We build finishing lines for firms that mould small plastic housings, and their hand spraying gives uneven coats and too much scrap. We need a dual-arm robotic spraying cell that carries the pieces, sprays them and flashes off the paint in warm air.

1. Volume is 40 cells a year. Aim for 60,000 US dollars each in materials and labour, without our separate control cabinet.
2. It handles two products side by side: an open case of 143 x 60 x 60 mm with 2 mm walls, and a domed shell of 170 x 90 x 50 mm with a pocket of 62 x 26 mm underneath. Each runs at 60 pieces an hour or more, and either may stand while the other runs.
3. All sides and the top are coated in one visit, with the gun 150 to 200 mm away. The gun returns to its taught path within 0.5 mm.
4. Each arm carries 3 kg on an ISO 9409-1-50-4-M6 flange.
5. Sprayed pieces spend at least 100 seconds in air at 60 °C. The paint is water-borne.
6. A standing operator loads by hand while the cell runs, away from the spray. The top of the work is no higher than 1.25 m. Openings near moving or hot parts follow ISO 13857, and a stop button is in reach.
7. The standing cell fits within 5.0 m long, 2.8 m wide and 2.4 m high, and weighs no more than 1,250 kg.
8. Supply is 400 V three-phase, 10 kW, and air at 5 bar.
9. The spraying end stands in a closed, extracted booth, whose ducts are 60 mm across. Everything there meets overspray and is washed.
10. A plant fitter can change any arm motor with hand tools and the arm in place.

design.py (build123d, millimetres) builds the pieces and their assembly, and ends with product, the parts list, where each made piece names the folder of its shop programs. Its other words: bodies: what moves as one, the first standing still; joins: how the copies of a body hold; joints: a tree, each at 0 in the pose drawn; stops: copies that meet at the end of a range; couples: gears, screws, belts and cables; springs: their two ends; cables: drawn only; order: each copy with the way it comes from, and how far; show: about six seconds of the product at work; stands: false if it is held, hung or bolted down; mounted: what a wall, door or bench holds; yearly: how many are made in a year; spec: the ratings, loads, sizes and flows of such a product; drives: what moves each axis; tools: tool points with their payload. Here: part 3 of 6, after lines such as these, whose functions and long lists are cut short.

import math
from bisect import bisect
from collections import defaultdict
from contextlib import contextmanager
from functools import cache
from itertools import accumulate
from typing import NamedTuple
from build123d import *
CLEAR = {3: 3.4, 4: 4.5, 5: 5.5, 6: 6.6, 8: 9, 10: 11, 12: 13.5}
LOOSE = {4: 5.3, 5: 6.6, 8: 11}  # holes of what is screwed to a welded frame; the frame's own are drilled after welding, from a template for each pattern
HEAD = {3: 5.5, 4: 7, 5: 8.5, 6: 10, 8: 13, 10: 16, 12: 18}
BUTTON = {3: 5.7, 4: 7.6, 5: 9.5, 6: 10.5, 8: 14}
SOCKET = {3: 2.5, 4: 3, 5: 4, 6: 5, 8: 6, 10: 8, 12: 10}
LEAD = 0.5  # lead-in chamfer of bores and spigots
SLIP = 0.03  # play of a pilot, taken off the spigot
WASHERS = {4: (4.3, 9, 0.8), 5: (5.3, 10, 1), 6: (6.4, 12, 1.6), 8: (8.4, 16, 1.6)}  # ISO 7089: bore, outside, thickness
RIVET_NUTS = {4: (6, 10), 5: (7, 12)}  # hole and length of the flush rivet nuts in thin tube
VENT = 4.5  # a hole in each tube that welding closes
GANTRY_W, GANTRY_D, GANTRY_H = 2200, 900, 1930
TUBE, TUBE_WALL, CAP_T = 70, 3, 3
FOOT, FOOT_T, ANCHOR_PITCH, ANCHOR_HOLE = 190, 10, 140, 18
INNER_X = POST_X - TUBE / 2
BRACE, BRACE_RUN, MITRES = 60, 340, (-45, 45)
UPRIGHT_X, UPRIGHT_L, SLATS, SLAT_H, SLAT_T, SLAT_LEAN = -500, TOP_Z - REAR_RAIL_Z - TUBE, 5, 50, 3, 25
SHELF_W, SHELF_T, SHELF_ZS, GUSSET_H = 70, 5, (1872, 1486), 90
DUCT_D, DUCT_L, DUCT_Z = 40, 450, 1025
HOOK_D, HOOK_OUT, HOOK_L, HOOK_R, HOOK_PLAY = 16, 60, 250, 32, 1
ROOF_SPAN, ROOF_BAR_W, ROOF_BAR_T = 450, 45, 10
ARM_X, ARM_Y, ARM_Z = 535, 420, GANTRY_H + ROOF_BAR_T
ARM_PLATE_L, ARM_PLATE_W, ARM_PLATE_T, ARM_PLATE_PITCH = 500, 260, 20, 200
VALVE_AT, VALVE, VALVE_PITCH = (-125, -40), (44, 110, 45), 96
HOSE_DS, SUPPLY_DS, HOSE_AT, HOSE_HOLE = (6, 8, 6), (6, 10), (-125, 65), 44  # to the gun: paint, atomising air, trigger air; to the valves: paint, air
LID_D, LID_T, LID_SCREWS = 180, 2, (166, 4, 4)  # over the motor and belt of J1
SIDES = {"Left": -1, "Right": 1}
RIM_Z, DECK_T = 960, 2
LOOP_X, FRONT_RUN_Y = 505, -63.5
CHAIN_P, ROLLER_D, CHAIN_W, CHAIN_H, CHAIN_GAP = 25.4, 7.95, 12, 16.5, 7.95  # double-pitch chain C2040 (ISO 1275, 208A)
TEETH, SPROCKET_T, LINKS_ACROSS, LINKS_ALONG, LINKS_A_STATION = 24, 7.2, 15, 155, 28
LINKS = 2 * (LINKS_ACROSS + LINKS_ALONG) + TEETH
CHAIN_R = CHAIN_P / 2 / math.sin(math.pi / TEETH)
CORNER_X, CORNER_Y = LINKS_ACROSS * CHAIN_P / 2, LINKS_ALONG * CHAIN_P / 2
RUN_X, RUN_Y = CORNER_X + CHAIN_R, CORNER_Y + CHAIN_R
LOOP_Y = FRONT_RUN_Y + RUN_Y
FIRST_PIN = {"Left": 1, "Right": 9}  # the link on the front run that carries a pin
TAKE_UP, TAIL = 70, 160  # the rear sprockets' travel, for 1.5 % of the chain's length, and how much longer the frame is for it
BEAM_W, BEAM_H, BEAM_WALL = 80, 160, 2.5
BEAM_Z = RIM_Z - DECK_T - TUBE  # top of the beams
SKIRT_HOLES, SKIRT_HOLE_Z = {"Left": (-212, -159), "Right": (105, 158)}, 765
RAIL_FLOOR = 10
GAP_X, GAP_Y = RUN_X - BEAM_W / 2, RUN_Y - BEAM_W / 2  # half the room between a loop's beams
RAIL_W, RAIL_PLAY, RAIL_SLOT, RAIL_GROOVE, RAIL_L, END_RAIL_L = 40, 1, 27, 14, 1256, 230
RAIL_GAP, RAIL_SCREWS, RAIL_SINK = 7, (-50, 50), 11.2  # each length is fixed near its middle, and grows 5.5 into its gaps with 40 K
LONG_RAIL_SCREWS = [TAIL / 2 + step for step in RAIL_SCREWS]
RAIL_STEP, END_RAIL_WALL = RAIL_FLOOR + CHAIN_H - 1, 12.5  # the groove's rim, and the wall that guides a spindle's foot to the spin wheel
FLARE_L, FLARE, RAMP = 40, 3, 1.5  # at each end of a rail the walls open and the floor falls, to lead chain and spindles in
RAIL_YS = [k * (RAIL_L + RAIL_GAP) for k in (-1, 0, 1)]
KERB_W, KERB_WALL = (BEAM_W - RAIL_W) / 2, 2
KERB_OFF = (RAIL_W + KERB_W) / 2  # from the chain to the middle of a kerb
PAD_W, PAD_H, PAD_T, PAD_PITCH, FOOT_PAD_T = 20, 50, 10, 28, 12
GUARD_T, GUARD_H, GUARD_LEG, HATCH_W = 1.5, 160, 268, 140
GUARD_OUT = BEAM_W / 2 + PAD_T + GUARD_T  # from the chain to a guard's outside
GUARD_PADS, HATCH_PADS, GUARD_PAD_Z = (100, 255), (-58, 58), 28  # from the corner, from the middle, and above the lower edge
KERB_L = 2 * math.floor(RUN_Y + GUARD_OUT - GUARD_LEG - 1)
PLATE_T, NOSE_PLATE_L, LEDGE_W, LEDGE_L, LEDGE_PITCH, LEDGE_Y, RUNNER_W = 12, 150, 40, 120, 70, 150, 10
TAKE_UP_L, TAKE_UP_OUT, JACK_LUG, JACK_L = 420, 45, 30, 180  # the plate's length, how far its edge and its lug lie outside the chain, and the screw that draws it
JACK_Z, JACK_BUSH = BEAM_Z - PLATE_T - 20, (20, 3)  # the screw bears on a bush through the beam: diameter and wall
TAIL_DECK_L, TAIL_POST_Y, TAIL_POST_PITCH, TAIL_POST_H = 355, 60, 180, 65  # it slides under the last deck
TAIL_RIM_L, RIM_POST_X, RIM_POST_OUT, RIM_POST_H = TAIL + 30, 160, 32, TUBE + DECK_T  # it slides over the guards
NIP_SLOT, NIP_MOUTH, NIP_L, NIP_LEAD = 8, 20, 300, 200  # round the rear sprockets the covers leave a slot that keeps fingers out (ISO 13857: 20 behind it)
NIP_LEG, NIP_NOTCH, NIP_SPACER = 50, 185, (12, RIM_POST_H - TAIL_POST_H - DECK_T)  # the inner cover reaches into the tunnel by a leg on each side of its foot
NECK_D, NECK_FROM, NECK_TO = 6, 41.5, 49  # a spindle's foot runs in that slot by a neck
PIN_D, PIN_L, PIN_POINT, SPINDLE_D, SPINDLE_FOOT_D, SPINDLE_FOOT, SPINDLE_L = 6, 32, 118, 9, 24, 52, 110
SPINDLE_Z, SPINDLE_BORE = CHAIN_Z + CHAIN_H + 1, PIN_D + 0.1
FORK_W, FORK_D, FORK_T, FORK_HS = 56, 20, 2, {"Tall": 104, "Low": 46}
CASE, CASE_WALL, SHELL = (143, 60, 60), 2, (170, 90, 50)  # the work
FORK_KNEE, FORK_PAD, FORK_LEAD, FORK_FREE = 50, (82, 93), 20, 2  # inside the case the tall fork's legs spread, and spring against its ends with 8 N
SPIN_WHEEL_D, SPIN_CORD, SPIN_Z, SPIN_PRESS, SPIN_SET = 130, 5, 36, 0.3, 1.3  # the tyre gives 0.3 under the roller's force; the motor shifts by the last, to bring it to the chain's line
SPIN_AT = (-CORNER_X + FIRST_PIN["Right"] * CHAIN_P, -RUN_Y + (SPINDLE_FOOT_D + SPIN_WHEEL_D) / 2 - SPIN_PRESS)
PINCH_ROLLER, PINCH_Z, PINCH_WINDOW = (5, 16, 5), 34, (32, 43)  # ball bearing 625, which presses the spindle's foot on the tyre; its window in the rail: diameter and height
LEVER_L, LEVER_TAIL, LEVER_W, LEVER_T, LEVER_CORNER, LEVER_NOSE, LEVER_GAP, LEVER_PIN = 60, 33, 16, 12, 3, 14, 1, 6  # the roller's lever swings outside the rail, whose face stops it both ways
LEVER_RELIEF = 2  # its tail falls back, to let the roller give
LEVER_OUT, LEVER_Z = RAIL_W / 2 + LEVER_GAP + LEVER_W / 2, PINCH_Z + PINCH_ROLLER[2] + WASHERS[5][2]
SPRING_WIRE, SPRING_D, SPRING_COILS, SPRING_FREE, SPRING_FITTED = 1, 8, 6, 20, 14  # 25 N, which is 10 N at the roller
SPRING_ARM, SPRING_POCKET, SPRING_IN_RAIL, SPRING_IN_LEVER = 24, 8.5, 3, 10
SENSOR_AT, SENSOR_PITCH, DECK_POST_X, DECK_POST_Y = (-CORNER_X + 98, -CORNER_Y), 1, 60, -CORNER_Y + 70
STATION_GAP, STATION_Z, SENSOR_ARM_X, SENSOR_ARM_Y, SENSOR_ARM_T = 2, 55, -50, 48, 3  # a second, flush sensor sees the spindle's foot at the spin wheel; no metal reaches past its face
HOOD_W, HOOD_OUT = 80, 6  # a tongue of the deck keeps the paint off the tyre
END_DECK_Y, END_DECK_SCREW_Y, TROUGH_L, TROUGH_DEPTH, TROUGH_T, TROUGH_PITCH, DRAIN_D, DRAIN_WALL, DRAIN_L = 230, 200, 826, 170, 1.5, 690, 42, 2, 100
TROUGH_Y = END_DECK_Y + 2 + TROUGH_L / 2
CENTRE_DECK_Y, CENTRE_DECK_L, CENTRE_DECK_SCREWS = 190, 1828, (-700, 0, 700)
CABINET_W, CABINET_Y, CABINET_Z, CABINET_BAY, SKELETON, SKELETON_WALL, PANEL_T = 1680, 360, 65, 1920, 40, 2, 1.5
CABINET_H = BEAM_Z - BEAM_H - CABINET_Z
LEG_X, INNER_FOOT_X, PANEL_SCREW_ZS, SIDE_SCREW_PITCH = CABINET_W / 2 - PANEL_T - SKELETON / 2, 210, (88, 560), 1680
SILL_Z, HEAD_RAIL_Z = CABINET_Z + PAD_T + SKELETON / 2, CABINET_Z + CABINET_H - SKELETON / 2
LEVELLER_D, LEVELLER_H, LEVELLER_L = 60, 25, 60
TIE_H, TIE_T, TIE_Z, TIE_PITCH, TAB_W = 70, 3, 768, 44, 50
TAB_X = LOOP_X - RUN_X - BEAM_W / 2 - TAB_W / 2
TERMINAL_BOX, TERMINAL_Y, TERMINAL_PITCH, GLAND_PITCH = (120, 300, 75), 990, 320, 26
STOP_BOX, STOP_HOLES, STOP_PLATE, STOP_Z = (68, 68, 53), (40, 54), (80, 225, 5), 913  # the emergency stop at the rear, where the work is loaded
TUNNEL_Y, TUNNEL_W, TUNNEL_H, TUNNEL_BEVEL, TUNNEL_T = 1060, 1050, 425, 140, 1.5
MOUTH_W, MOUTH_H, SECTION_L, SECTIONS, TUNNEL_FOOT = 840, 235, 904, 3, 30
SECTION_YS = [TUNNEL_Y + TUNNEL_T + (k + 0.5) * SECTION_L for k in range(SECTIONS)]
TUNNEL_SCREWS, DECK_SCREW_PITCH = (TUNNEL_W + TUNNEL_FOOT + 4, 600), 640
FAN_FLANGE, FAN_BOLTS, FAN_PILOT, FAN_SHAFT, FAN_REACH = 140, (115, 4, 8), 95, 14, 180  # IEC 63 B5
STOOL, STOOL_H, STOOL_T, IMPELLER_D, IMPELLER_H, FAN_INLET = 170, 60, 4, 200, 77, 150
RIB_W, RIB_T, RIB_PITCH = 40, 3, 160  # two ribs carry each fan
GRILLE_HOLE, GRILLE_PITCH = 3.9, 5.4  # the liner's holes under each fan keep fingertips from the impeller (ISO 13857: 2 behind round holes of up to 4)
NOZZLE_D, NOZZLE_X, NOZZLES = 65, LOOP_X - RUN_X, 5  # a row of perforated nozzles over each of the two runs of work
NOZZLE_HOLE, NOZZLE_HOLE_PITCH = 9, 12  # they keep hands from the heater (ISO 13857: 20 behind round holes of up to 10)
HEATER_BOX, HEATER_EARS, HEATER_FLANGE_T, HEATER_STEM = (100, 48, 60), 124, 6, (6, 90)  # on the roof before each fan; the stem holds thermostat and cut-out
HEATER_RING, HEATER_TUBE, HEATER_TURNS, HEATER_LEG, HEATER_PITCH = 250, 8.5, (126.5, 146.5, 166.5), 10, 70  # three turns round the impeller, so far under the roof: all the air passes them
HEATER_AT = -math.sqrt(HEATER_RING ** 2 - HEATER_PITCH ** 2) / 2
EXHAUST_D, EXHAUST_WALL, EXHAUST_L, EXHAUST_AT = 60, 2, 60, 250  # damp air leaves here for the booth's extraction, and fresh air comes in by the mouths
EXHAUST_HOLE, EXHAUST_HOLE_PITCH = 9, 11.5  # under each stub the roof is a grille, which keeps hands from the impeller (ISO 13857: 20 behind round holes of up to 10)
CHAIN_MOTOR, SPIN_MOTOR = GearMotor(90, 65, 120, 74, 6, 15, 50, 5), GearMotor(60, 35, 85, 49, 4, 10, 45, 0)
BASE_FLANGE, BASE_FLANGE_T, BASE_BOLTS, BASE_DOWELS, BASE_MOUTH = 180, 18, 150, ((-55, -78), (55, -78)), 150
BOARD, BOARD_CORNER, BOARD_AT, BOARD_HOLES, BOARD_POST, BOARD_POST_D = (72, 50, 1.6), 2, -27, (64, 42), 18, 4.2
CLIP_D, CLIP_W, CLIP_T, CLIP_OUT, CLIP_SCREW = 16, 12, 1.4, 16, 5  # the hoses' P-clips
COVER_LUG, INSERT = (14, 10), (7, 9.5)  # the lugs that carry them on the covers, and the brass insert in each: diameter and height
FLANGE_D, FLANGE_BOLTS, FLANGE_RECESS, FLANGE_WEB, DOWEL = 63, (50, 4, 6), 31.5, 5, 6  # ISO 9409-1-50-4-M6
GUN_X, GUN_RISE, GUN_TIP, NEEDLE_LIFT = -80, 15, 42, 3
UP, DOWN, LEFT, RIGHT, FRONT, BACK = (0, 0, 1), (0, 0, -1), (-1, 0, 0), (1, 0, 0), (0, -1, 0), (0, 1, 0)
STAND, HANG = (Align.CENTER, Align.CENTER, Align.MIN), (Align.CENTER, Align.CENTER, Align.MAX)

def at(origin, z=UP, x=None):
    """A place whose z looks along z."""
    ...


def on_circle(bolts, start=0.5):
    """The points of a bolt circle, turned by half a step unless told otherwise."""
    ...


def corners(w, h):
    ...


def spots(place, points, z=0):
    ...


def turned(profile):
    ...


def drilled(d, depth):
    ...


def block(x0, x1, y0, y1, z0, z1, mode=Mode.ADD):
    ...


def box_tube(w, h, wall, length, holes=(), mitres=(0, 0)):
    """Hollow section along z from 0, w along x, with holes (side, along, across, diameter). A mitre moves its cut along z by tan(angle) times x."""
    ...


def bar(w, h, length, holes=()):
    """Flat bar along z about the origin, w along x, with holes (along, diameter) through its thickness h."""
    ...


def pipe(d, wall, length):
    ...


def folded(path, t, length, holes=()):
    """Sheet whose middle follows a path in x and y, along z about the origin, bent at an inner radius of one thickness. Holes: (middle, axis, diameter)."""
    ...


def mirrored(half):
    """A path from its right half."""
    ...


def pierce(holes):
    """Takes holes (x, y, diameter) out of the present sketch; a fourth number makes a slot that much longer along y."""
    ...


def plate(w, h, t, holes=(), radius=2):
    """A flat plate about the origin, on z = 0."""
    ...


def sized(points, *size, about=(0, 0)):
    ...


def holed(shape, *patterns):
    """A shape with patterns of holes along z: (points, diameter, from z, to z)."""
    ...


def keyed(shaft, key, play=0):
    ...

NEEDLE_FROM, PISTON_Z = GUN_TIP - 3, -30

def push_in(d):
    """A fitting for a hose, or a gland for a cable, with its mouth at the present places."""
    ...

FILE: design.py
def make_gun_needle():
    return turned([(0, NEEDLE_FROM), (1, NEEDLE_FROM), (3, NEEDLE_FROM - 3), (3, PISTON_Z), (26, PISTON_Z), (26, PISTON_Z - 6), (0, PISTON_Z - 6)])


def make_gun_cap():
    """The air cap, with a horn on each side."""
    with BuildPart() as cap:
        add(turned([(24, 21), (31, 21, 1), (31, 34, 1), (24, 34), (22, GUN_TIP - 1, 1.5), (4, GUN_TIP - 1), (15, NEEDLE_FROM - 2), (15, 26), (24, 26)]))
        with Locations((-10, 0, 38), (10, 0, 38)):
            Cone(4, 2.5, 10, align=STAND)
    return cap.part


# ---------------------------------------------------------------- standard parts
SCREW_STANDARDS = {"Cap": "ISO4762", "Button": "ISO7380", "Countersunk": "ISO10642", "Set": "ISO4026"}


def make_screw(kind, m, length):
    tip = [(0, -length), (m, -length, 0.1 * m)]
    head = {"Cap": [(m, 0), (HEAD[m], 0), (HEAD[m], m, 0.1 * m), (0, m)], "Set": [(m, 0), (0, 0)], "Countersunk": [(m, -0.62 * m), (2.24 * m, 0), (0, 0)],
            "Button": [(m, 0), (d := BUTTON.get(m, 0), 0), (d, 0.08 * m), (0.9 * d, 0.22 * m), (0.68 * d, 0.43 * m), (0.42 * d, 0.55 * m), (0, 0.55 * m)]}[kind]
    with BuildPart() as screw:
        add(turned(tip + head))
        with BuildSketch(Plane.XY.offset(head[-1][1])):
            RegularPolygon((SOCKET[m] if kind == "Cap" else 0.55 * m) / 2, 6, major_radius=False)
        extrude(amount=-(0.55 if kind == "Cap" else 0.35) * m, mode=Mode.SUBTRACT)
    return screw.part


def make_nut(m, flats, height):
    with BuildPart() as nut:
        with BuildSketch():
            RegularPolygon(flats / 2, 6, major_radius=False)
            Circle(m / 2, mode=Mode.SUBTRACT)
        extrude(amount=height)
    return nut.part


def make_jack_screw():
    """ISO 4017 M12, threaded to the head."""
    with BuildPart() as screw:
        add(turned([(0, -JACK_L), (12, -JACK_L, 0.6), (12, 0), (0, 0)]))
        with BuildSketch():
            RegularPolygon(9, 6, major_radius=False)
        extrude(amount=7.5)
    return screw.part


SHOULDER_SCREW_L, SHOULDER_SCREW_THREAD = LEVER_T + 0.2, 9.5


def make_shoulder_screw():
    """ISO 7379, with its shoulder on z = 0."""
    top = SHOULDER_SCREW_L + 4.5
    with BuildPart() as screw:
        add(turned([(0, -SHOULDER_SCREW_THREAD), (5, -SHOULDER_SCREW_THREAD, LEAD), (5, 0), (LEVER_PIN, 0), (LEVER_PIN, SHOULDER_SCREW_L), (10, SHOULDER_SCREW_L), (10, top, 0.4), (0, top)]))
        with BuildSketch(Plane.XY.offset(top)):
            RegularPolygon(1.5, 6, major_radius=False)
        extrude(amount=-2.4, mode=Mode.SUBTRACT)
    return screw.part


def make_nylon_nut():
    """ISO 7040 M8."""
    with BuildPart() as nut:
        add(make_nut(8, 13, 6.8))
        add(turned([(8, 6.8), (12.2, 6.8), (12.2, 9.2, 0.9), (8, 9.2)]))
    return nut.part


STANDOFF_STUD, STANDOFF_THREAD, BOARD_POST_THREAD = 8, 12, 4


def make_standoff(m, height):
    """Hexagon, tapped at the top, with a stud below z = 0."""
    with BuildPart() as standoff:
        with BuildSketch():
            RegularPolygon(math.floor(HEAD[m]) / 2, 6, major_radius=False)
        extrude(amount=height)
        Cylinder(m / 2, STANDOFF_STUD, align=HANG)
        with Locations((0, 0, height)):
            drilled(m, STANDOFF_THREAD)
    return standoff.part


def make_board_post():
    """A self-clinching standoff, blind so that the plate stays tight. Its hexagon head, which sinks flush into the plate and holds it there, is left out"""
    return turned([(0, 0), (BOARD_POST_D, 0), (BOARD_POST_D, BOARD_POST), (3, BOARD_POST), (3, BOARD_POST - BOARD_POST_THREAD), (0, BOARD_POST - BOARD_POST_THREAD)])


def make_rivet_nut(m):
    """Below z = 0; the bulge that setting raises is left out"""
    d, length = RIVET_NUTS[m]
    return turned([(m, -length), (d, -length, 0.3), (d, 0), (m, 0)])


def make_insert():
    """Its knurl is left out"""
    d, length = INSERT
    return turned([(CLIP_SCREW, 0), (d, 0), (d, -length, 0.4), (CLIP_SCREW, -length)])


def make_washer(bore, outside, t):
    return pipe(outside, (outside - bore) / 2, t)


LUG_T, LUG_GRIP, LUG_MOUTH = 1.7, 5, at((18, 0, 2.75), RIGHT)


def make_earth_lug():
    """A ring terminal for 6 mm2; the wire leaves along x."""
    with BuildPart() as lug:
        with BuildSketch():
            Circle(5)
            Rectangle(11, 5.5, align=(Align.MIN, Align.CENTER))
            Circle(WASHERS[6][0] / 2, mode=Mode.SUBTRACT)
        extrude(amount=LUG_T)
        with Locations(LUG_MOUTH):
            Cylinder(2.75, 8, align=HANG)
            drilled(3.8, LUG_GRIP + 1)
    return lug.part


def make_dowel(d, length):
    return turned([(0, 0), (d, 0, d / 10), (d, length, d / 10), (0, length)])


def make_o_ring(bore, cord):
    with BuildPart() as ring:
        Torus((bore + cord) / 2, cord / 2)
    return ring.part


# ---------------------------------------------------------------- the gantry: S235, welded and then powder coated
def frame_tube(length, side=TUBE, **ends):
    return box_tube(side, side, TUBE_WALL, length, [(BACK, 60, 0, VENT)], **ends)


def make_post():
    return frame_tube(GANTRY_H - FOOT_T - CAP_T)


def make_cross_beam():
    return frame_tube(2 * INNER_X)


def make_side_rail():
    return frame_tube(GANTRY_D - 2 * TUBE)


def make_upright():
    return frame_tube(UPRIGHT_L)


def make_knee_brace():
    return frame_tube(BRACE_RUN * 2 ** 0.5, BRACE, mitres=MITRES)


def make_post_cap():
    return plate(TUBE, TUBE, CAP_T, radius=2 * TUBE_WALL)


def make_foot_plate():
    return plate(FOOT, FOOT, FOOT_T, sized(corners(ANCHOR_PITCH, ANCHOR_PITCH), ANCHOR_HOLE), 5)


def make_roof_bar():
    return bar(ROOF_BAR_W, ROOF_BAR_T, GANTRY_D, [(ARM_Y - GANTRY_D / 2 + side * ARM_PLATE_PITCH / 2, 8) for side in (-1, 1)])


VALVE_SCREWS = [(VALVE_AT[0], VALVE_AT[1] + side * VALVE_PITCH / 2) for side in (-1, 1)]


def make_arm_plate():
    """The arm's base sits on z = 0: four M10 on a square of 150, and two dowels. The motor of J1 comes out through the middle."""
    return plate(ARM_PLATE_L, ARM_PLATE_W, ARM_PLATE_T, [*sized(corners(ROOF_SPAN, ARM_PLATE_PITCH), LOOSE[8]), *sized(corners(BASE_BOLTS, BASE_BOLTS), 10),
                                                          *sized(BASE_DOWELS, DOWEL), *sized(VALVE_SCREWS, 4), (*HOSE_AT, HOSE_HOLE), (0, 0, BASE_MOUTH), *sized(on_circle(LID_SCREWS, 0), LID_SCREWS[2])], 10)


def make_service_lid():
    with BuildPart() as lid:
        with BuildSketch():
            Circle(LID_D / 2)
            pierce(sized(on_circle(LID_SCREWS, 0), CLEAR[LID_SCREWS[2]]))
        extrude(amount=LID_T)
    return lid.part


def make_hose_grommet():
    """z = 0 is the plate's top; the hoses slide in it as J1 turns."""
    bore, foot = HOSE_HOLE - 10, -ARM_PLATE_T
    return turned([(bore, foot - 3, 1.5), (HOSE_HOLE - 1, foot - 3), (HOSE_HOLE + 3, foot), (HOSE_HOLE, foot), (HOSE_HOLE, 0), (HOSE_HOLE + 6, 0), (HOSE_HOLE + 6, 3, 1), (bore, 3, 1.5)])


def make_earth_boss():
    return bar(PAD_W, PAD_T, PAD_W, [(0, 6)])


SLAT_L = INNER_X + UPRIGHT_X - TUBE / 2


def make_slat():
    return bar(SLAT_H, SLAT_T, SLAT_L)


def make_shelf():
    return bar(SHELF_W, SHELF_T, GANTRY_D)


def make_gusset():
    with BuildPart() as gusset:
        with BuildSketch():
            Polygon((0, 0), (0, -GUSSET_H), (8, -GUSSET_H), (SHELF_W - 2, -8), (SHELF_W - 2, 0), align=None)
        extrude(amount=SHELF_T, dir=UP)
    return gusset.part


def make_post_duct():
    return box_tube(TUBE, DUCT_D, SKELETON_WALL, DUCT_L)


def make_pendant_hook():
    """Round bar that stands off the post along y and turns toward x."""
    with BuildPart() as hook:
        with BuildLine():
            FilletPolyline((0, 0), (0, HOOK_OUT), (HOOK_L, HOOK_OUT), radius=HOOK_R)
        with BuildSketch(Plane.XZ):
            Circle(HOOK_D / 2)
        sweep()
    return hook.part


# ---------------------------------------------------------------- the conveyor's frame and cabinet. A lying tube has its +y side down.
class NutRow(NamedTuple):
    """Rivet nuts along one side of a tube."""
    thread: int
    side: tuple
    offset: float  # of that side from the tube's axis
    along: list
    aside: tuple = ()  # further ones off the middle: (along, across)

    def points(self):
        return [*((z, 0) for z in self.along), *self.aside]

    def holes(self):
        return [(self.side, z, across, RIVET_NUTS[self.thread][0]) for z, across in self.points()]

    def places(self):
        return [at(Vector(self.side) * self.offset + (0, 0, z), self.side) * Pos(across, 0) for z, across in self.points()]


CENTRE_DECK_YS = [CENTRE_DECK_Y + (k + 0.5) * (CENTRE_DECK_L + 2) for k in range(2)]
DECK_SCREW_YS = [END_DECK_SCREW_Y, *(y + side * pitch / 2 for y, pitch in ((TROUGH_Y, TROUGH_PITCH), *((y, DECK_SCREW_PITCH) for y in SECTION_YS)) for side in (-1, 1))]
KERB_Y, LEG_Z, LEG_L, STRINGER_L = LOOP_Y - KERB_L / 2, SILL_Z + SKELETON / 2, HEAD_RAIL_Z - SILL_Z - SKELETON, CABINET_BAY - SKELETON
TUNNEL_SCREW_X = TUNNEL_SCREWS[0] / 2 - LOOP_X  # from the middle of a loop
NUT_ROWS = {
    "Long beam": NutRow(5, FRONT, BEAM_H / 2, [RUN_Y + y + step for y in RAIL_YS for step in LONG_RAIL_SCREWS]),
    **{f"{side} nose beam": NutRow(5, FRONT, BEAM_H / 2, [RUN_X + x for x in RAIL_SCREWS], ((RUN_X + SPIN_AT[0] - LEVER_L, LEVER_OUT),)) for side in SIDES},
    "Inner kerb": NutRow(4, FRONT, TUBE / 2, [y - KERB_Y for y in DECK_SCREW_YS]),
    "Outer kerb": NutRow(4, FRONT, TUBE / 2, [y + step - KERB_Y for y in CENTRE_DECK_YS for step in CENTRE_DECK_SCREWS]),
    "Bearer": NutRow(5, FRONT, SKELETON / 2, [GAP_X + TUNNEL_SCREW_X]),
    "Leg": NutRow(5, FRONT, SKELETON / 2, [CABINET_Z + z - LEG_Z for z in PANEL_SCREW_ZS]),
    "Stringer": NutRow(5, RIGHT, SKELETON / 2, [(STRINGER_L + side * SIDE_SCREW_PITCH) / 2 for side in (-1, 1)]),
}


def make_long_beam():
    return box_tube(BEAM_W, BEAM_H, BEAM_WALL, 2 * RUN_Y + TAIL, NUT_ROWS["Long beam"].holes(), MITRES)


def make_nose_beam(side):
    skirt = [(RIGHT, RUN_X + x, BEAM_Z - BEAM_H / 2 - SKIRT_HOLE_Z, CLEAR[6]) for x in SKIRT_HOLES[side]]
    return box_tube(BEAM_W, BEAM_H, BEAM_WALL, 2 * RUN_X, NUT_ROWS[f"{side} nose beam"].holes() + skirt, MITRES)


def make_tail_beam():
    """The bush of the take-up's screw passes through both walls."""
    holes = [(side, RUN_X, BEAM_Z - BEAM_H / 2 - JACK_Z, JACK_BUSH[0]) for side in (LEFT, RIGHT)]
    return box_tube(BEAM_W, BEAM_H, BEAM_WALL, 2 * RUN_X, holes, MITRES)


def make_inner_kerb():
    return box_tube(KERB_W, TUBE, KERB_WALL, KERB_L, NUT_ROWS["Inner kerb"].holes())


def make_outer_kerb():
    return box_tube(KERB_W, TUBE, KERB_WALL, KERB_L + TAIL, NUT_ROWS["Outer kerb"].holes())


def make_plain_kerb():
    return box_tube(KERB_W, TUBE, KERB_WALL, KERB_L + TAIL)


def light_tube(length, holes=(), vented=False):
    return box_tube(SKELETON, SKELETON, SKELETON_WALL, length, [*holes, *[(BACK, 60, 0, VENT)] * vented])


def make_bearer():
    return light_tube(2 * GAP_X, NUT_ROWS["Bearer"].holes(), vented=True)


CROSS_X, LEVELLER_XS = LEG_X + SKELETON / 2, (-LEG_X, -INNER_FOOT_X, INNER_FOOT_X, LEG_X)


def make_sill():
    return light_tube(2 * CROSS_X, [(BACK, CROSS_X + x, 0, CLEAR[12]) for x in LEVELLER_XS])


def make_head_rail():
    return light_tube(2 * CROSS_X)


def make_leg():
    return light_tube(LEG_L, NUT_ROWS["Leg"].holes(), vented=True)


def make_middle_leg():
    return light_tube(LEG_L, vented=True)


def make_stringer():
    return light_tube(STRINGER_L, NUT_ROWS["Stringer"].holes(), vented=True)


def make_foot_pad():
    return bar(SKELETON, FOOT_PAD_T, SKELETON, [(0, 12)])


def make_jack_bush():
    return pipe(*JACK_BUSH, BEAM_W)


def make_jack_lug():
    return bar(SKELETON, PLATE_T, 2 * (BEAM_Z - PLATE_T - JACK_Z), [(0, 12)])


def make_screw_pad():
    return bar(PAD_W, PAD_T, PAD_H, [(side * PAD_PITCH / 2, 4) for side in (-1, 1)])


def make_tie_tab():
    return bar(TAB_W, PAD_T, TIE_H, [(side * TIE_PITCH / 2, 8) for side in (-1, 1)])


def make_ledge():
    return bar(LEDGE_W, PLATE_T, LEDGE_L, [(side * LEDGE_PITCH / 2, 8) for side in (-1, 1)])


def make_runner():
    """Carries the take-up plate's rear end, beside the chain's motor."""
    return bar(RUNNER_W, PAD_W, LEDGE_L)


def make_stop_plate():
    """It stands on y = 0."""
    with BuildPart() as part:
        with BuildSketch():
            Rectangle(*STOP_PLATE[:2], align=(Align.CENTER, Align.MIN))
            fillet(vertices().group_by(Axis.Y)[-1], 6)
            pierce(sized(corners(*STOP_HOLES), 4, about=(0, STOP_Z - CABINET_Z - CABINET_H)))
        extrude(amount=STOP_PLATE[2])
    return part.part


TIE_SCREWS = corners(2 * TAB_X, TIE_PITCH)


def make_tie_plate():
    return plate(round(2 * TAB_X) + 24, TIE_H, TIE_T, sized(TIE_SCREWS, LOOSE[8]))


END_PANEL_SCREWS = [(side * LEG_X, z - CABINET_H / 2) for side in (-1, 1) for z in PANEL_SCREW_ZS]
SIDE_PANEL_L = CABINET_BAY + SKELETON / 2 - 1
SIDE_PANEL_SHIFT = (SKELETON / 2 + 1) / 2  # of its middle from the middle of the bay, toward the cabinet's end
SIDE_PANEL_SCREWS = [(side * SIDE_SCREW_PITCH / 2 + SIDE_PANEL_SHIFT, z - CABINET_Z - CABINET_H / 2) for side in (-1, 1) for z in (SILL_Z, HEAD_RAIL_Z)]


def make_end_panel():
    return plate(CABINET_W, CABINET_H, PANEL_T, sized(END_PANEL_SCREWS, LOOSE[5]))


def make_side_panel():
    return plate(SIDE_PANEL_L, CABINET_H, PANEL_T, sized(SIDE_PANEL_SCREWS, LOOSE[5]))


# ---------------------------------------------------------------- the chain's track. Plates and decks are drawn with the loop's end toward -y; those of the rear end are turned about.
NOSE_PLATE_Y, TAKE_UP_Y = NOSE_PLATE_L / 2 - GAP_Y, TAKE_UP_L / 2 - RUN_Y - TAKE_UP_OUT
DECK_POSTS = [(side * DECK_POST_X, DECK_POST_Y) for side in (-1, 1)]
TAKE_UP_SCREWS = [(u, v + LEDGE_Y - CORNER_Y) for u, v in corners(2 * GAP_X - LEDGE_W, LEDGE_PITCH)]
TAKE_UP_SLOTS = [(side * (GAP_X - LEDGE_W / 2), LEDGE_Y - CORNER_Y + TAKE_UP / 2, LOOSE[8], LEDGE_PITCH + TAKE_UP) for side in (-1, 1)]

TAIL_POSTS = [(u, v + TAIL_POST_Y - CORNER_Y) for u, v in corners(2 * DECK_POST_X, TAIL_POST_PITCH)]
RIM_POSTS = [(side * RIM_POST_X, -RUN_Y - RIM_POST_OUT) for side in (-1, 1)]


def motor_cutout(g, about, play):
    return [(*about, 2 * (g.shaft + play)), *sized(corners(g.pitch, g.pitch), g.thread + 2 * play, about=about)]


def shifted(holes, y):
    return [(u, v - y, *size) for u, v, *size in holes]


def make_nose_plate():
    holes = [*sized([(-CORNER_X, -CORNER_Y), (CORNER_X, -CORNER_Y), SENSOR_AT], 12), *sized(DECK_POSTS, 6), *motor_cutout(SPIN_MOTOR, SPIN_AT, SPIN_SET)]
    return plate(2 * GAP_X, NOSE_PLATE_L, PLATE_T, shifted(holes, NOSE_PLATE_Y), 6)


def make_take_up_plate():
    """It carries all that the chain's rear run touches or passes: both sprockets, the end rail, the tail deck and both covers. It is drawn for a new chain."""
    holes = [(-CORNER_X, -CORNER_Y, 12), *sized(TAIL_POSTS + RIM_POSTS, 6), *motor_cutout(CHAIN_MOTOR, (CORNER_X, -CORNER_Y), 0.3), *TAKE_UP_SLOTS, *[(x, -RUN_Y, 5) for x in RAIL_SCREWS]]
    return plate(math.floor(2 * GAP_X) - 6, TAKE_UP_L, PLATE_T, shifted(holes, TAKE_UP_Y), 6)


SENSOR_ARM_SCREWS = [(0, (PAD_H + side * PAD_PITCH) / 2) for side in (-1, 1)]
STATION_EYE = (SPIN_AT[0] - SENSOR_ARM_X, STATION_Z)


def make_sensor_arm():
    """It stands beside the spin wheel, and reaches over it."""
    (x, y), half = STATION_EYE, PAD_W / 2
    with BuildPart() as arm:
        with BuildSketch():
            Polygon((-half, 1), (half, 1), (half, y - half), (x + half + 2, y - half), (x + half + 2, y + half), (-half, y + half), align=None)
            fillet(vertices(), 3)
            pierce([*sized(SENSOR_ARM_SCREWS, CLEAR[4]), (x, y, 12.2)])
        extrude(amount=SENSOR_ARM_T)
    return arm.part


def rail_section(open_side=False):
    """The chain lies in the groove, and the spindles' feet run in the slot above it."""
    side, wall = (RAIL_W / 2, END_RAIL_WALL) if open_side else ((RAIL_W - RAIL_PLAY) / 2, RAIL_SLOT / 2)
    half = [(side, 0), (side, TUBE), (wall, TUBE), (wall, RAIL_STEP), (RAIL_GROOVE / 2, RAIL_STEP), (RAIL_GROOVE / 2, RAIL_FLOOR)]
    other = [half[0], (side, RAIL_STEP), *half[4:]] if open_side else half
    return half + [(-x, y) for x, y in other[::-1]]


def rail(section, length, screws):
    with BuildPart() as part:
        with BuildSketch():
            Polygon(*section, align=None)
        extrude(amount=length / 2, both=True)
        for end in (-1, 1):  # the lead-ins: the slot's walls, then the groove's walls and floor
            for (wall, _), floor, fall in ((section[2], RAIL_STEP, 0), (section[5], RAIL_FLOOR, RAMP)):
                for k in (0, 1):
                    with BuildSketch(Plane.XY.offset(end * (length / 2 - FLARE_L * (1 - k)))):
                        with Locations((0, floor - k * fall)):
                            Rectangle(2 * (wall + k * FLARE), TUBE, align=(Align.CENTER, Align.MIN))
                loft(ruled=True, mode=Mode.SUBTRACT)
        with Locations(*[at((0, RAIL_FLOOR, z), BACK) for z in screws]):
            CounterSinkHole(CLEAR[5] / 2, RAIL_SINK / 2, RAIL_FLOOR, 90)
    return part.part


def make_long_rail():
    return rail(rail_section(), RAIL_L, LONG_RAIL_SCREWS)


RAIL_WINDOW = at((RAIL_W / 2, PINCH_WINDOW[1], -SPIN_AT[0]), RIGHT)
RAIL_POCKET = at((RAIL_W / 2, LEVER_Z + LEVER_T / 2, LEVER_L + SPRING_ARM - SPIN_AT[0]), RIGHT)


def make_end_rail():
    """The front one takes the roller and its spring."""
    with BuildPart() as part:
        add(rail(rail_section(open_side=True), END_RAIL_L, RAIL_SCREWS))
        with Locations(RAIL_WINDOW):
            drilled(PINCH_WINDOW[0], RAIL_W / 2)
        with Locations(RAIL_POCKET):
            drilled(SPRING_POCKET, SPRING_IN_RAIL)
    return part.part


ROLLER_AT = (LEVER_L, LEVER_OUT - (SPINDLE_FOOT_D + PINCH_ROLLER[1]) / 2)
LEVER_POCKET = at((-SPRING_ARM, LEVER_W / 2, LEVER_T / 2), BACK)
LEVER_REACH = LEVER_L - math.sqrt((PINCH_WINDOW[0] / 2) ** 2 - (LEVER_Z + LEVER_T - PINCH_WINDOW[1]) ** 2)  # to the window's edge
LEVER_STOPS = [round(math.degrees(turn), 2) for turn in (LEVER_GAP / (LEVER_CORNER - LEVER_TAIL) - LEVER_RELIEF / LEVER_TAIL, LEVER_GAP / LEVER_REACH)]  # the roller gives 5.6 and follows 1.3


def make_roller_lever():
    """It turns about the origin; y points toward the chain."""
    with BuildPart() as lever:
        with BuildSketch():
            end, half = LEVER_L + LEVER_NOSE / 2, LEVER_W / 2
            Polygon((-LEVER_TAIL, -half), (end, -half), (end, half), (0, half), (-LEVER_TAIL, half - LEVER_RELIEF), align=None)
            fillet([v for v in vertices() if abs(v.X) > 1], LEVER_CORNER)
            SlotCenterPoint((LEVER_L, ROLLER_AT[1] / 2), ROLLER_AT, LEVER_NOSE)
            pierce([(0, 0, LEVER_PIN + 0.1), (*ROLLER_AT, PINCH_ROLLER[0])])
        extrude(amount=LEVER_T)
        with Locations(LEVER_POCKET):
            drilled(SPRING_POCKET, SPRING_IN_LEVER)
    return lever.part


def make_roller_spring():
    return pipe(SPRING_D, SPRING_WIRE, SPRING_FITTED)


DECK_X, KERB_X = RUN_X - RAIL_W / 2 - 0.5, RUN_X - KERB_OFF
END_DECK_SCREWS = [(side * KERB_X, END_DECK_SCREW_Y - LOOP_Y) for side in (-1, 1)]


DECK_END = RUN_X - DECK_X - RUN_Y  # the deck's edge along a cross run


def make_end_deck():
    with BuildPart() as deck:
        with BuildSketch():
            with Locations((0, DECK_END)):
                Rectangle(2 * DECK_X, END_DECK_Y - LOOP_Y - DECK_END, align=(Align.CENTER, Align.MIN))
            fillet(vertices().group_by(Axis.Y)[0], DECK_X - CORNER_X)
            with Locations((SPIN_AT[0], DECK_END)):
                Trapezoid(HOOD_W + 8 * HOOD_OUT, HOOD_OUT, 14, rotation=180, align=(Align.CENTER, Align.MIN))
            pierce(sized(END_DECK_SCREWS, LOOSE[4]) + sized(DECK_POSTS, CLEAR[6]))
        extrude(amount=DECK_T)
    return deck.part


def make_tail_deck():
    """It runs between the inner kerbs, and closes the gap that the take-up opens behind the last deck."""
    with BuildPart() as deck:
        with BuildSketch():
            with Locations((0, DECK_END + TAIL_DECK_L)):
                RectangleRounded(math.floor(2 * GAP_X) - 10, TAIL_DECK_L - 20, 20, align=(Align.CENTER, Align.MAX))
            pierce(sized(TAIL_POSTS, CLEAR[6]))
        extrude(amount=DECK_T)
    return deck.part


def slot_edge(way):
    """What lies within the outer (1) or the inner (-1) edge of the covers' slot. Toward its mouths the slot opens, to lead the spindles in."""
    off, mouth, end = way * NIP_SLOT / 2, way * NIP_MOUTH / 2, NIP_L - CORNER_Y
    with BuildSketch() as within:
        Polygon(*mirrored([(RUN_X + mouth, end), (RUN_X + off, end - NIP_LEAD), (RUN_X + off, -RUN_Y - off)]), align=None)
        fillet(vertices().group_by(Axis.Y)[0], CHAIN_R + off)
    return within.sketch


def make_nip_cover():
    """It covers both rear sprockets from inside the loop."""
    with BuildPart() as sheet:
        with BuildSketch():
            add(slot_edge(-1))
            with Locations((0, NIP_NOTCH - CORNER_Y)):
                RectangleRounded(2 * (RUN_X - NIP_MOUTH / 2 - NIP_LEG), NIP_L, 10, align=(Align.CENTER, Align.MIN), mode=Mode.SUBTRACT)
            fillet(vertices().group_by(Axis.Y)[-1], 6)
            pierce(sized(TAIL_POSTS, CLEAR[6]))
        extrude(amount=DECK_T)
    return sheet.part


def make_tail_rim():
    """It covers them from outside, and closes the room that the take-up needs."""
    with BuildPart() as rim:
        with BuildSketch():
            with Locations((0, NIP_L - CORNER_Y)):
                Rectangle(2 * (RUN_X + GUARD_OUT), NIP_L + CHAIN_R + TAIL_RIM_L, align=(Align.CENTER, Align.MAX))
            fillet(vertices().group_by(Axis.Y)[0], 20)
            add(slot_edge(1), mode=Mode.SUBTRACT)
            fillet(vertices().group_by(Axis.Y)[-1], 6)
            pierce(sized(RIM_POSTS, CLEAR[6]))
        extrude(amount=DECK_T)
    return rim.part


LOOP_DECK_SCREWS = corners(2 * KERB_X, DECK_SCREW_PITCH)


def make_loop_deck():
    return plate(2 * DECK_X, SECTION_L - 3, DECK_T, sized(LOOP_DECK_SCREWS, LOOSE[4]) + [(TUNNEL_SCREW_X, side * TUNNEL_SCREWS[1] / 2, LOOSE[5]) for side in (-1, 1)])


CENTRE_SCREWS = [(side * (LOOP_X - RUN_X - KERB_OFF), y) for side in (-1, 1) for y in CENTRE_DECK_SCREWS]


def make_centre_deck():
    return plate(2 * (LOOP_X - RUN_X) - RAIL_W - 1, CENTRE_DECK_L, DECK_T, sized(CENTRE_SCREWS, LOOSE[4]))


TROUGH_W = math.floor(2 * GAP_X) - 12  # inside; it leaves the welded kerbs 4.8 a side
TROUGH_PATH = mirrored([(DECK_X, TROUGH_T / 2), ((TROUGH_W + TROUGH_T) / 2, TROUGH_T / 2), ((TROUGH_W + TROUGH_T) / 2, -TROUGH_DEPTH - TROUGH_T / 2)])
TROUGH_SCREWS, DRAIN_AT = corners(2 * KERB_X, TROUGH_PITCH), (0, -TROUGH_DEPTH - TROUGH_T, TROUGH_L / 2 - 80)


def make_trough():
    return folded(TROUGH_PATH, TROUGH_T, TROUGH_L, [((x, 0, z), BACK, LOOSE[4]) for x, z in TROUGH_SCREWS] + [(DRAIN_AT, BACK, DRAIN_D - 2 * DRAIN_WALL)])


def make_trough_end():
    return plate(TROUGH_W, TROUGH_DEPTH, TROUGH_T, radius=TROUGH_T)


def make_drain():
    return pipe(DRAIN_D, DRAIN_WALL, DRAIN_L)


COUPLING_L = 70


def make_drain_coupling():
    """A rubber sleeve about z = 0, with a worm clip at each end."""
    with BuildPart() as coupling:
        with Locations((0, 0, -COUPLING_L / 2)):
            add(pipe(DRAIN_D + 10, 5.3, COUPLING_L))
        for z in (-20, 20):
            with Locations((0, 0, z - 6)):
                add(pipe(DRAIN_D + 12, 2, 12))
            with Locations((DRAIN_D / 2 + 10, 0, z)):
                Box(10, 24, 12)
    return coupling.part


GUARD_PATH = [(GUARD_LEG, GUARD_T / 2), (GUARD_T / 2, GUARD_T / 2), (GUARD_T / 2, GUARD_LEG)]
RIM_W = GUARD_OUT - RAIL_W / 2 - 0.5
HATCH_PATH = [(GUARD_T / 2, 0), (GUARD_T / 2, GUARD_H - GUARD_T / 2), (RIM_W, GUARD_H - GUARD_T / 2)]
GUARD_SCREW_ZS = [GUARD_PAD_Z + side * PAD_PITCH / 2 for side in (-1, 1)]


def make_corner_guard():
    holes = [(middle, axis, LOOSE[4]) for d in GUARD_PADS for z in GUARD_SCREW_ZS for middle, axis in (((d, 0, z - GUARD_H / 2), BACK), ((0, d, z - GUARD_H / 2), RIGHT))]
    return folded(GUARD_PATH, GUARD_T, GUARD_H, holes)


def make_guard_rim():
    with BuildPart() as rim:
        with BuildSketch():
            Polygon((GUARD_T, GUARD_T), (GUARD_LEG, GUARD_T), (GUARD_LEG, RIM_W), (RIM_W, RIM_W), (RIM_W, GUARD_LEG), (GUARD_T, GUARD_LEG), align=None)
            inner, outer = [vertices().sort_by_distance((d, d, 0))[0] for d in (RIM_W, 0)]
            fillet(inner, CHAIN_R + RAIL_W / 2)
            fillet(vertices().sort_by_distance(outer)[0], GUARD_T)
        extrude(amount=DECK_T)
    return rim.part


def make_hatch():
    return folded(HATCH_PATH, GUARD_T, HATCH_W, [((0, z, x), RIGHT, LOOSE[4]) for x in HATCH_PADS for z in GUARD_SCREW_ZS])


PIN_CONE, SPINDLE_PIP = SPINDLE_BORE / 2 / math.tan(math.radians(PIN_POINT / 2)), 6
SPINDLE_PROFILE = [(SPINDLE_BORE, 0, LEAD), (SPINDLE_FOOT_D, 0, LEAD), (SPINDLE_FOOT_D, SPINDLE_FOOT, 1.5), (SPINDLE_D, SPINDLE_FOOT), (SPINDLE_D, SPINDLE_L), (SPINDLE_PIP, SPINDLE_L),
                   (SPINDLE_PIP, SPINDLE_L + FORK_T, 0.3), (0, SPINDLE_L + FORK_T), (0, PIN_L - 1 + PIN_CONE), (SPINDLE_BORE, PIN_L - 1)]


def make_spindle():
    with BuildPart() as spindle:
        add(turned(SPINDLE_PROFILE))
        with Locations((0, 0, NECK_FROM)):
            add(pipe(SPINDLE_FOOT_D + 2, (SPINDLE_FOOT_D + 2 - NECK_D) / 2, NECK_TO - NECK_FROM), mode=Mode.SUBTRACT)
    return spindle.part


def fork_path(kind):
    top, leg, grip = FORK_HS[kind], FORK_W / 2, (CASE[0] - FORK_T) / 2 - CASE_WALL
    tip = top - FORK_T / 2 * math.sin(lead := math.radians(FORK_LEAD))  # the tips lean in, to lead the case on, and stop its ceiling
    spread = [(grip - (tip - FORK_PAD[1]) * math.tan(lead), tip), (grip, FORK_PAD[1]), (grip, FORK_PAD[0]), (leg, FORK_KNEE)]
    return mirrored([*(spread if kind == "Tall" else [(leg, top)]), (leg, FORK_T / 2)])


def make_fork(kind):
    return folded(fork_path(kind), FORK_T, FORK_D, [((0, 0, 0), BACK, SPINDLE_PIP + 0.2)])


WHEEL_GROOVE, WHEEL_RIM, WHEEL_HUB, WHEEL_SCREW_Z = SPIN_WHEEL_D - 2 * SPIN_CORD, SPIN_WHEEL_D - 6, 26, -10.5
WHEEL_ACCESS = (corners(SPIN_MOTOR.pitch, SPIN_MOTOR.pitch), 9)  # a key passes to the motor's screws
WHEEL_PROFILE = [(SPIN_MOTOR.shaft, -18, LEAD), (WHEEL_HUB, -18, LEAD), (WHEEL_HUB, -5), (WHEEL_RIM, -5, LEAD), (WHEEL_RIM, -SPIN_CORD / 2), (WHEEL_GROOVE, -SPIN_CORD / 2),
                 (WHEEL_GROOVE, SPIN_CORD / 2), (WHEEL_RIM, SPIN_CORD / 2), (WHEEL_RIM, 5, LEAD), (SPIN_MOTOR.shaft, 5, LEAD)]


def make_spin_wheel():
    with BuildPart() as wheel:
        add(holed(turned(WHEEL_PROFILE), (*WHEEL_ACCESS, -6, 6)))
        with Locations(at((WHEEL_HUB / 2, 0, WHEEL_SCREW_Z), RIGHT)):
            drilled(5, WHEEL_HUB / 2)
    return wheel.part


# ---------------------------------------------------------------- the tunnel. Its sheets have y up and z along the tunnel.
def make_tunnel_face():
    side, top = TUNNEL_W / 2, TUNNEL_H
    with BuildPart() as face:
        with BuildSketch():
            Polygon(*mirrored([(side - TUNNEL_BEVEL, top), (side, top - TUNNEL_BEVEL), (side, 0), (MOUTH_W / 2, 0), (MOUTH_W / 2, MOUTH_H)]), align=None)
            fillet(vertices(), 3)
        extrude(amount=TUNNEL_T, dir=UP)
    return face.part


def tunnel_path(*half):
    return mirrored([(TUNNEL_W / 2 + TUNNEL_FOOT, TUNNEL_T / 2), (half[0][0], TUNNEL_T / 2), *half])


ROOF_H = TUNNEL_H - TUNNEL_T  # above the liner's flanges
SHELL_PATH = tunnel_path((TUNNEL_W / 2 - TUNNEL_T / 2, ROOF_H - TUNNEL_BEVEL - TUNNEL_T / 2), (TUNNEL_W / 2 - TUNNEL_BEVEL - TUNNEL_T / 2, ROOF_H - TUNNEL_T / 2))
LINER_PATH = tunnel_path((MOUTH_W / 2 + TUNNEL_T / 2, MOUTH_H + TUNNEL_T / 2))
TUNNEL_HOLES = [((x, 0, z), BACK, LOOSE[5]) for x, z in corners(*TUNNEL_SCREWS)]
STOOL_PATH = mirrored([(STOOL / 2 + 30, STOOL_T / 2), (STOOL / 2, STOOL_T / 2), (STOOL / 2, STOOL_H - STOOL_T / 2)])


HEATER_FACE = at((0, ROOF_H, HEATER_AT), BACK)
HEATER_LEGS, HEATER_SCREWS = [[(side * pitch / 2, 0) for side in (-1, 1)] for pitch in (HEATER_PITCH, HEATER_EARS)]


def make_tunnel_shell():
    heater = [(spot.position, BACK, d) for points, d in ((HEATER_LEGS, HEATER_LEG + 1), (HEATER_SCREWS, CLEAR[5]), ([(0, 0)], HEATER_STEM[0] + 1)) for spot in spots(HEATER_FACE, points)]
    exhaust = [((x, ROOF_H, EXHAUST_AT + z), BACK, EXHAUST_HOLE) for x, z in perforation(EXHAUST_D - 2 * EXHAUST_WALL - EXHAUST_HOLE, EXHAUST_HOLE_PITCH)]
    return folded(SHELL_PATH, TUNNEL_T, SECTION_L, [*TUNNEL_HOLES, *heater, ((0, ROOF_H, 0), BACK, FAN_SHAFT + 6), *exhaust])


def make_exhaust_stub():
    return pipe(EXHAUST_D, EXHAUST_WALL, EXHAUST_L)


def perforation(d, pitch):
    """The points of a grid, staggered at 60 degrees, that lie within a diameter."""
    steps = range(-math.ceil(d / pitch), math.ceil(d / pitch) + 1)
    grid = [(pitch * (i + j / 2), pitch * j * 3 ** 0.5 / 2) for i in steps for j in steps]
    return [point for point in grid if math.hypot(*point) < d / 2]


def make_tunnel_liner():
    """It is also the fixed guard of the impeller and the heater above it."""
    with BuildPart() as liner:
        add(folded(LINER_PATH, TUNNEL_T, SECTION_L - 2, TUNNEL_HOLES))
        with BuildSketch(Plane(at((0, MOUTH_H, 0), BACK))):
            with Locations(*perforation(FAN_INLET, GRILLE_PITCH)):
                Circle(GRILLE_HOLE / 2)
            with GridLocations(2 * NOZZLE_X, SECTION_L / (NOZZLES + 1), 2, NOZZLES):
                with Locations(*perforation(NOZZLE_D, NOZZLE_HOLE_PITCH)):
                    Circle(NOZZLE_HOLE / 2)
        extrude(amount=TUNNEL_T, mode=Mode.SUBTRACT)
    return liner.part


def make_tunnel_rib():
    """It follows the inside of the shell, from foot to foot."""
    side, top, foot, knee = TUNNEL_W / 2 - TUNNEL_T - 0.3, ROOF_H - TUNNEL_T, 5, RIB_W * math.tan(math.radians(22.5))
    half = [(side - TUNNEL_BEVEL, top), (side, top - TUNNEL_BEVEL), (side, foot), (side - RIB_W, foot), (side - RIB_W, top - TUNNEL_BEVEL - knee), (side - TUNNEL_BEVEL - knee, top - RIB_W)]
    with BuildPart() as rib:
        with BuildSketch():
            Polygon(*mirrored(half), align=None)
            fillet(vertices(), 3)
        extrude(amount=RIB_T, dir=UP)
    return rib.part


STOOL_PAD_X = (STOOL - STOOL_T - PAD_W) / 2  # the pads stand inside the stool's legs, and end below its upper bends
STOOL_SCREWS = sized(corners(2 * STOOL_PAD_X, PAD_PITCH), about=(0, -STOOL_T))


def make_stool_end():
    """It closes an open end of the stool, in which the fan's shaft turns, and comes off for the motor's nuts."""
    return plate(STOOL + STOOL_T, STOOL_H - 2, PANEL_T, sized(STOOL_SCREWS, LOOSE[4]))


def make_fan_stool():
    return folded(STOOL_PATH, STOOL_T, STOOL, [((0, STOOL_H, 0), BACK, FAN_PILOT + 0.3), *[((x, STOOL_H, z), BACK, CLEAR[FAN_BOLTS[2]]) for x, z in on_circle(FAN_BOLTS)]])


# ---------------------------------------------------------------- the cell's bought units
def chain_point(link):
    """Where a chain's pin lies, counted anticlockwise from the left end of the front run."""
    link %= LINKS
    for turn, (links, out) in enumerate(((LINKS_ACROSS, RUN_Y), (LINKS_ALONG, RUN_X)) * 2):
        if link < links + TEETH // 4:
            run, round_corner = min(link, links), max(link - links, 0) * 360 / TEETH
            return (Rot(0, 0, 90 * turn) * Pos((run - links / 2) * CHAIN_P, CHAIN_R - out) * Rot(0, 0, round_corner) * Pos(0, -CHAIN_R)).position
        link -= links + TEETH // 4


def stations(side):
    return [chain_point(FIRST_PIN[side] + link) for link in range(0, LINKS, LINKS_A_STATION)]


def make_chain(side):
    """The side plates are drawn as two bands"""
    band = (CHAIN_H - CHAIN_GAP) / 2
    with BuildPart() as chain:
        with BuildSketch(Plane.XY, Plane.XY.offset(CHAIN_H - band)):
            for way, mode in ((1, Mode.ADD), (-1, Mode.SUBTRACT)):
                RectangleRounded(2 * RUN_X + way * CHAIN_W, 2 * RUN_Y + way * CHAIN_W, CHAIN_R + way * CHAIN_W / 2, mode=mode)
        extrude(amount=band)
        with Locations(*[chain_point(link) + (0, 0, 1) for link in range(LINKS)]):
            Cylinder(ROLLER_D / 2, CHAIN_H - 2, align=STAND)
        with Locations(*[point + (0, 0, CHAIN_H) for point in stations(side)]):
            add(turned([(0, -1), (PIN_D, -1), (PIN_D, PIN_L + PIN_CONE * (1 - PIN_D / SPINDLE_BORE)), (0, PIN_L + PIN_CONE)]))
    return chain.part


TOOTH_Z = RAIL_FLOOR + (CHAIN_H + CHAIN_GAP - SPROCKET_T) / 2 - 0.1  # the teeth carry the chain by its upper plates, level with the rails
SLEEVE_H, SPROCKET_HUB, SPROCKET_SCREW_Z = 27, 44, 30


def sprocket(bore, z0, z1):
    """z = 0 is the plate that carries it."""
    with BuildPart() as wheel:
        with BuildSketch(Plane.XY.offset(TOOTH_Z)):
            Circle(CHAIN_R + 4)
            with PolarLocations(CHAIN_R, TEETH):
                Circle(ROLLER_D / 2 + 0.1, mode=Mode.SUBTRACT)
                Polygon((-2, -3.4), (5, -8), (5, 8), (-2, 3.4), align=None, mode=Mode.SUBTRACT)
        extrude(amount=SPROCKET_T / 2, both=True)
        add(turned([(0, z0), (SPROCKET_HUB, z0, LEAD), (SPROCKET_HUB, z1, LEAD), (0, z1)]))
        Cylinder(bore / 2, 100, mode=Mode.SUBTRACT)
    return wheel.part


def make_idler_wheel():
    return sprocket(22.1, 11.05, SLEEVE_H - 3.05)


def make_idler_sleeve():
    return turned([(12.2, 0), (28, 0), (28, 11), (22, 11), (22, SLEEVE_H - 3), (28, SLEEVE_H - 3), (28, SLEEVE_H), (12.2, SLEEVE_H)])


def make_drive_sprocket():
    with BuildPart() as wheel:
        add(sprocket(CHAIN_MOTOR.shaft, 11, 38))
        extrude(keyed(CHAIN_MOTOR.shaft, CHAIN_MOTOR.key, 0.2), 40, dir=UP, mode=Mode.SUBTRACT)
        with Locations(at((SPROCKET_HUB / 2, 0, SPROCKET_SCREW_Z), RIGHT)):
            drilled(6, SPROCKET_HUB / 2)
    return wheel.part


GEAR_THREAD, SHAFT_FLAT = 12, 1


def make_gear_motor(g):
    with BuildPart() as case:
        with BuildSketch():
            RectangleRounded(g.side, g.side, 6)
        extrude(amount=-g.gear - 12)
        add(turned([(0, 3), (2 * g.shaft, 3, LEAD), (2 * g.shaft, -g.gear), (g.side - 2, -g.gear), (g.side - 2, -g.gear - g.motor, 5), (0, -g.gear - g.motor)]))
        with Locations(*corners(g.pitch, g.pitch)):
            drilled(g.thread, GEAR_THREAD)
        add(turned([(0, 4), (g.shaft + 0.1, 4), (g.shaft + 0.1, -5), (g.side / 2 + 1, -5), (g.side / 2 + 1, -20.1), (0, -20.1)]), mode=Mode.SUBTRACT)
    return case.part


def make_gear_shaft(g):
    """The output shaft with its key or flat, and its last wheel."""
    with BuildPart() as shaft:
        add(turned([(0, g.reach), (g.shaft - SLIP, g.reach, LEAD), (g.shaft - SLIP, -5.1), (g.side / 2, -5.1), (g.side / 2, -20), (0, -20)]))
        if g.key:
            extrude(Plane.XY.offset(g.reach - 27) * keyed(g.shaft - 1, g.key, 0.5), 25, dir=UP)
        else:
            block(g.shaft / 2 - SHAFT_FLAT, g.shaft, -g.shaft, g.shaft, 22, g.reach, Mode.SUBTRACT)
    return shaft.part


SENSOR_TOP, SENSOR_L = TOOTH_Z - SPROCKET_T / 2 - 2, 50


def make_tooth_sensor():
    return turned([(0, SENSOR_TOP), (12, SENSOR_TOP, LEAD), (12, SENSOR_TOP - SENSOR_L, 2), (0, SENSOR_TOP - SENSOR_L)])


def make_station_sensor():
    """z = 0 is its face."""
    return turned([(0, 0), (12, 0, LEAD), (12, -SENSOR_L, 2), (0, -SENSOR_L)])


def make_leveller():
    """z = 0 is the floor."""
    with BuildPart() as foot:
        add(turned([(0, 0), (LEVELLER_D, 0), (LEVELLER_D, 5), (26, 16), (12, 16), (12, LEVELLER_H + LEVELLER_L, 1), (0, LEVELLER_H + LEVELLER_L)]))
        with BuildSketch(Plane.XY.offset(LEVELLER_H)):
            RegularPolygon(9, 6, major_radius=False)
        extrude(amount=16 - LEVELLER_H)
    return foot.part


EAR_T = 4
TERMINAL_SCREWS, TERMINAL_X = corners(PAD_PITCH, TERMINAL_PITCH), TERMINAL_BOX[0] / 2 - 22
TERMINAL_CABLES = (8, 16, *[7] * 16, 4)  # the two to the controller, sixteen leads, and the frame's earth
GLANDS = [at((TERMINAL_X + TERMINAL_BOX[0] / 2 + 12, GLAND_PITCH * (k // 2 - 4.5), 22 + GLAND_PITCH * (k % 2)), RIGHT) for k in range(len(TERMINAL_CABLES))]


def make_terminal_box():
    with BuildPart() as box:
        add(plate(PAD_H - 6, TERMINAL_PITCH + PAD_W, EAR_T, sized(TERMINAL_SCREWS, CLEAR[4])))
        with Locations((TERMINAL_X, 0)):
            add(plate(*TERMINAL_BOX, radius=6))
        for gland, d in zip(GLANDS, TERMINAL_CABLES):
            with Locations(gland):
                push_in(d)
    return box.part
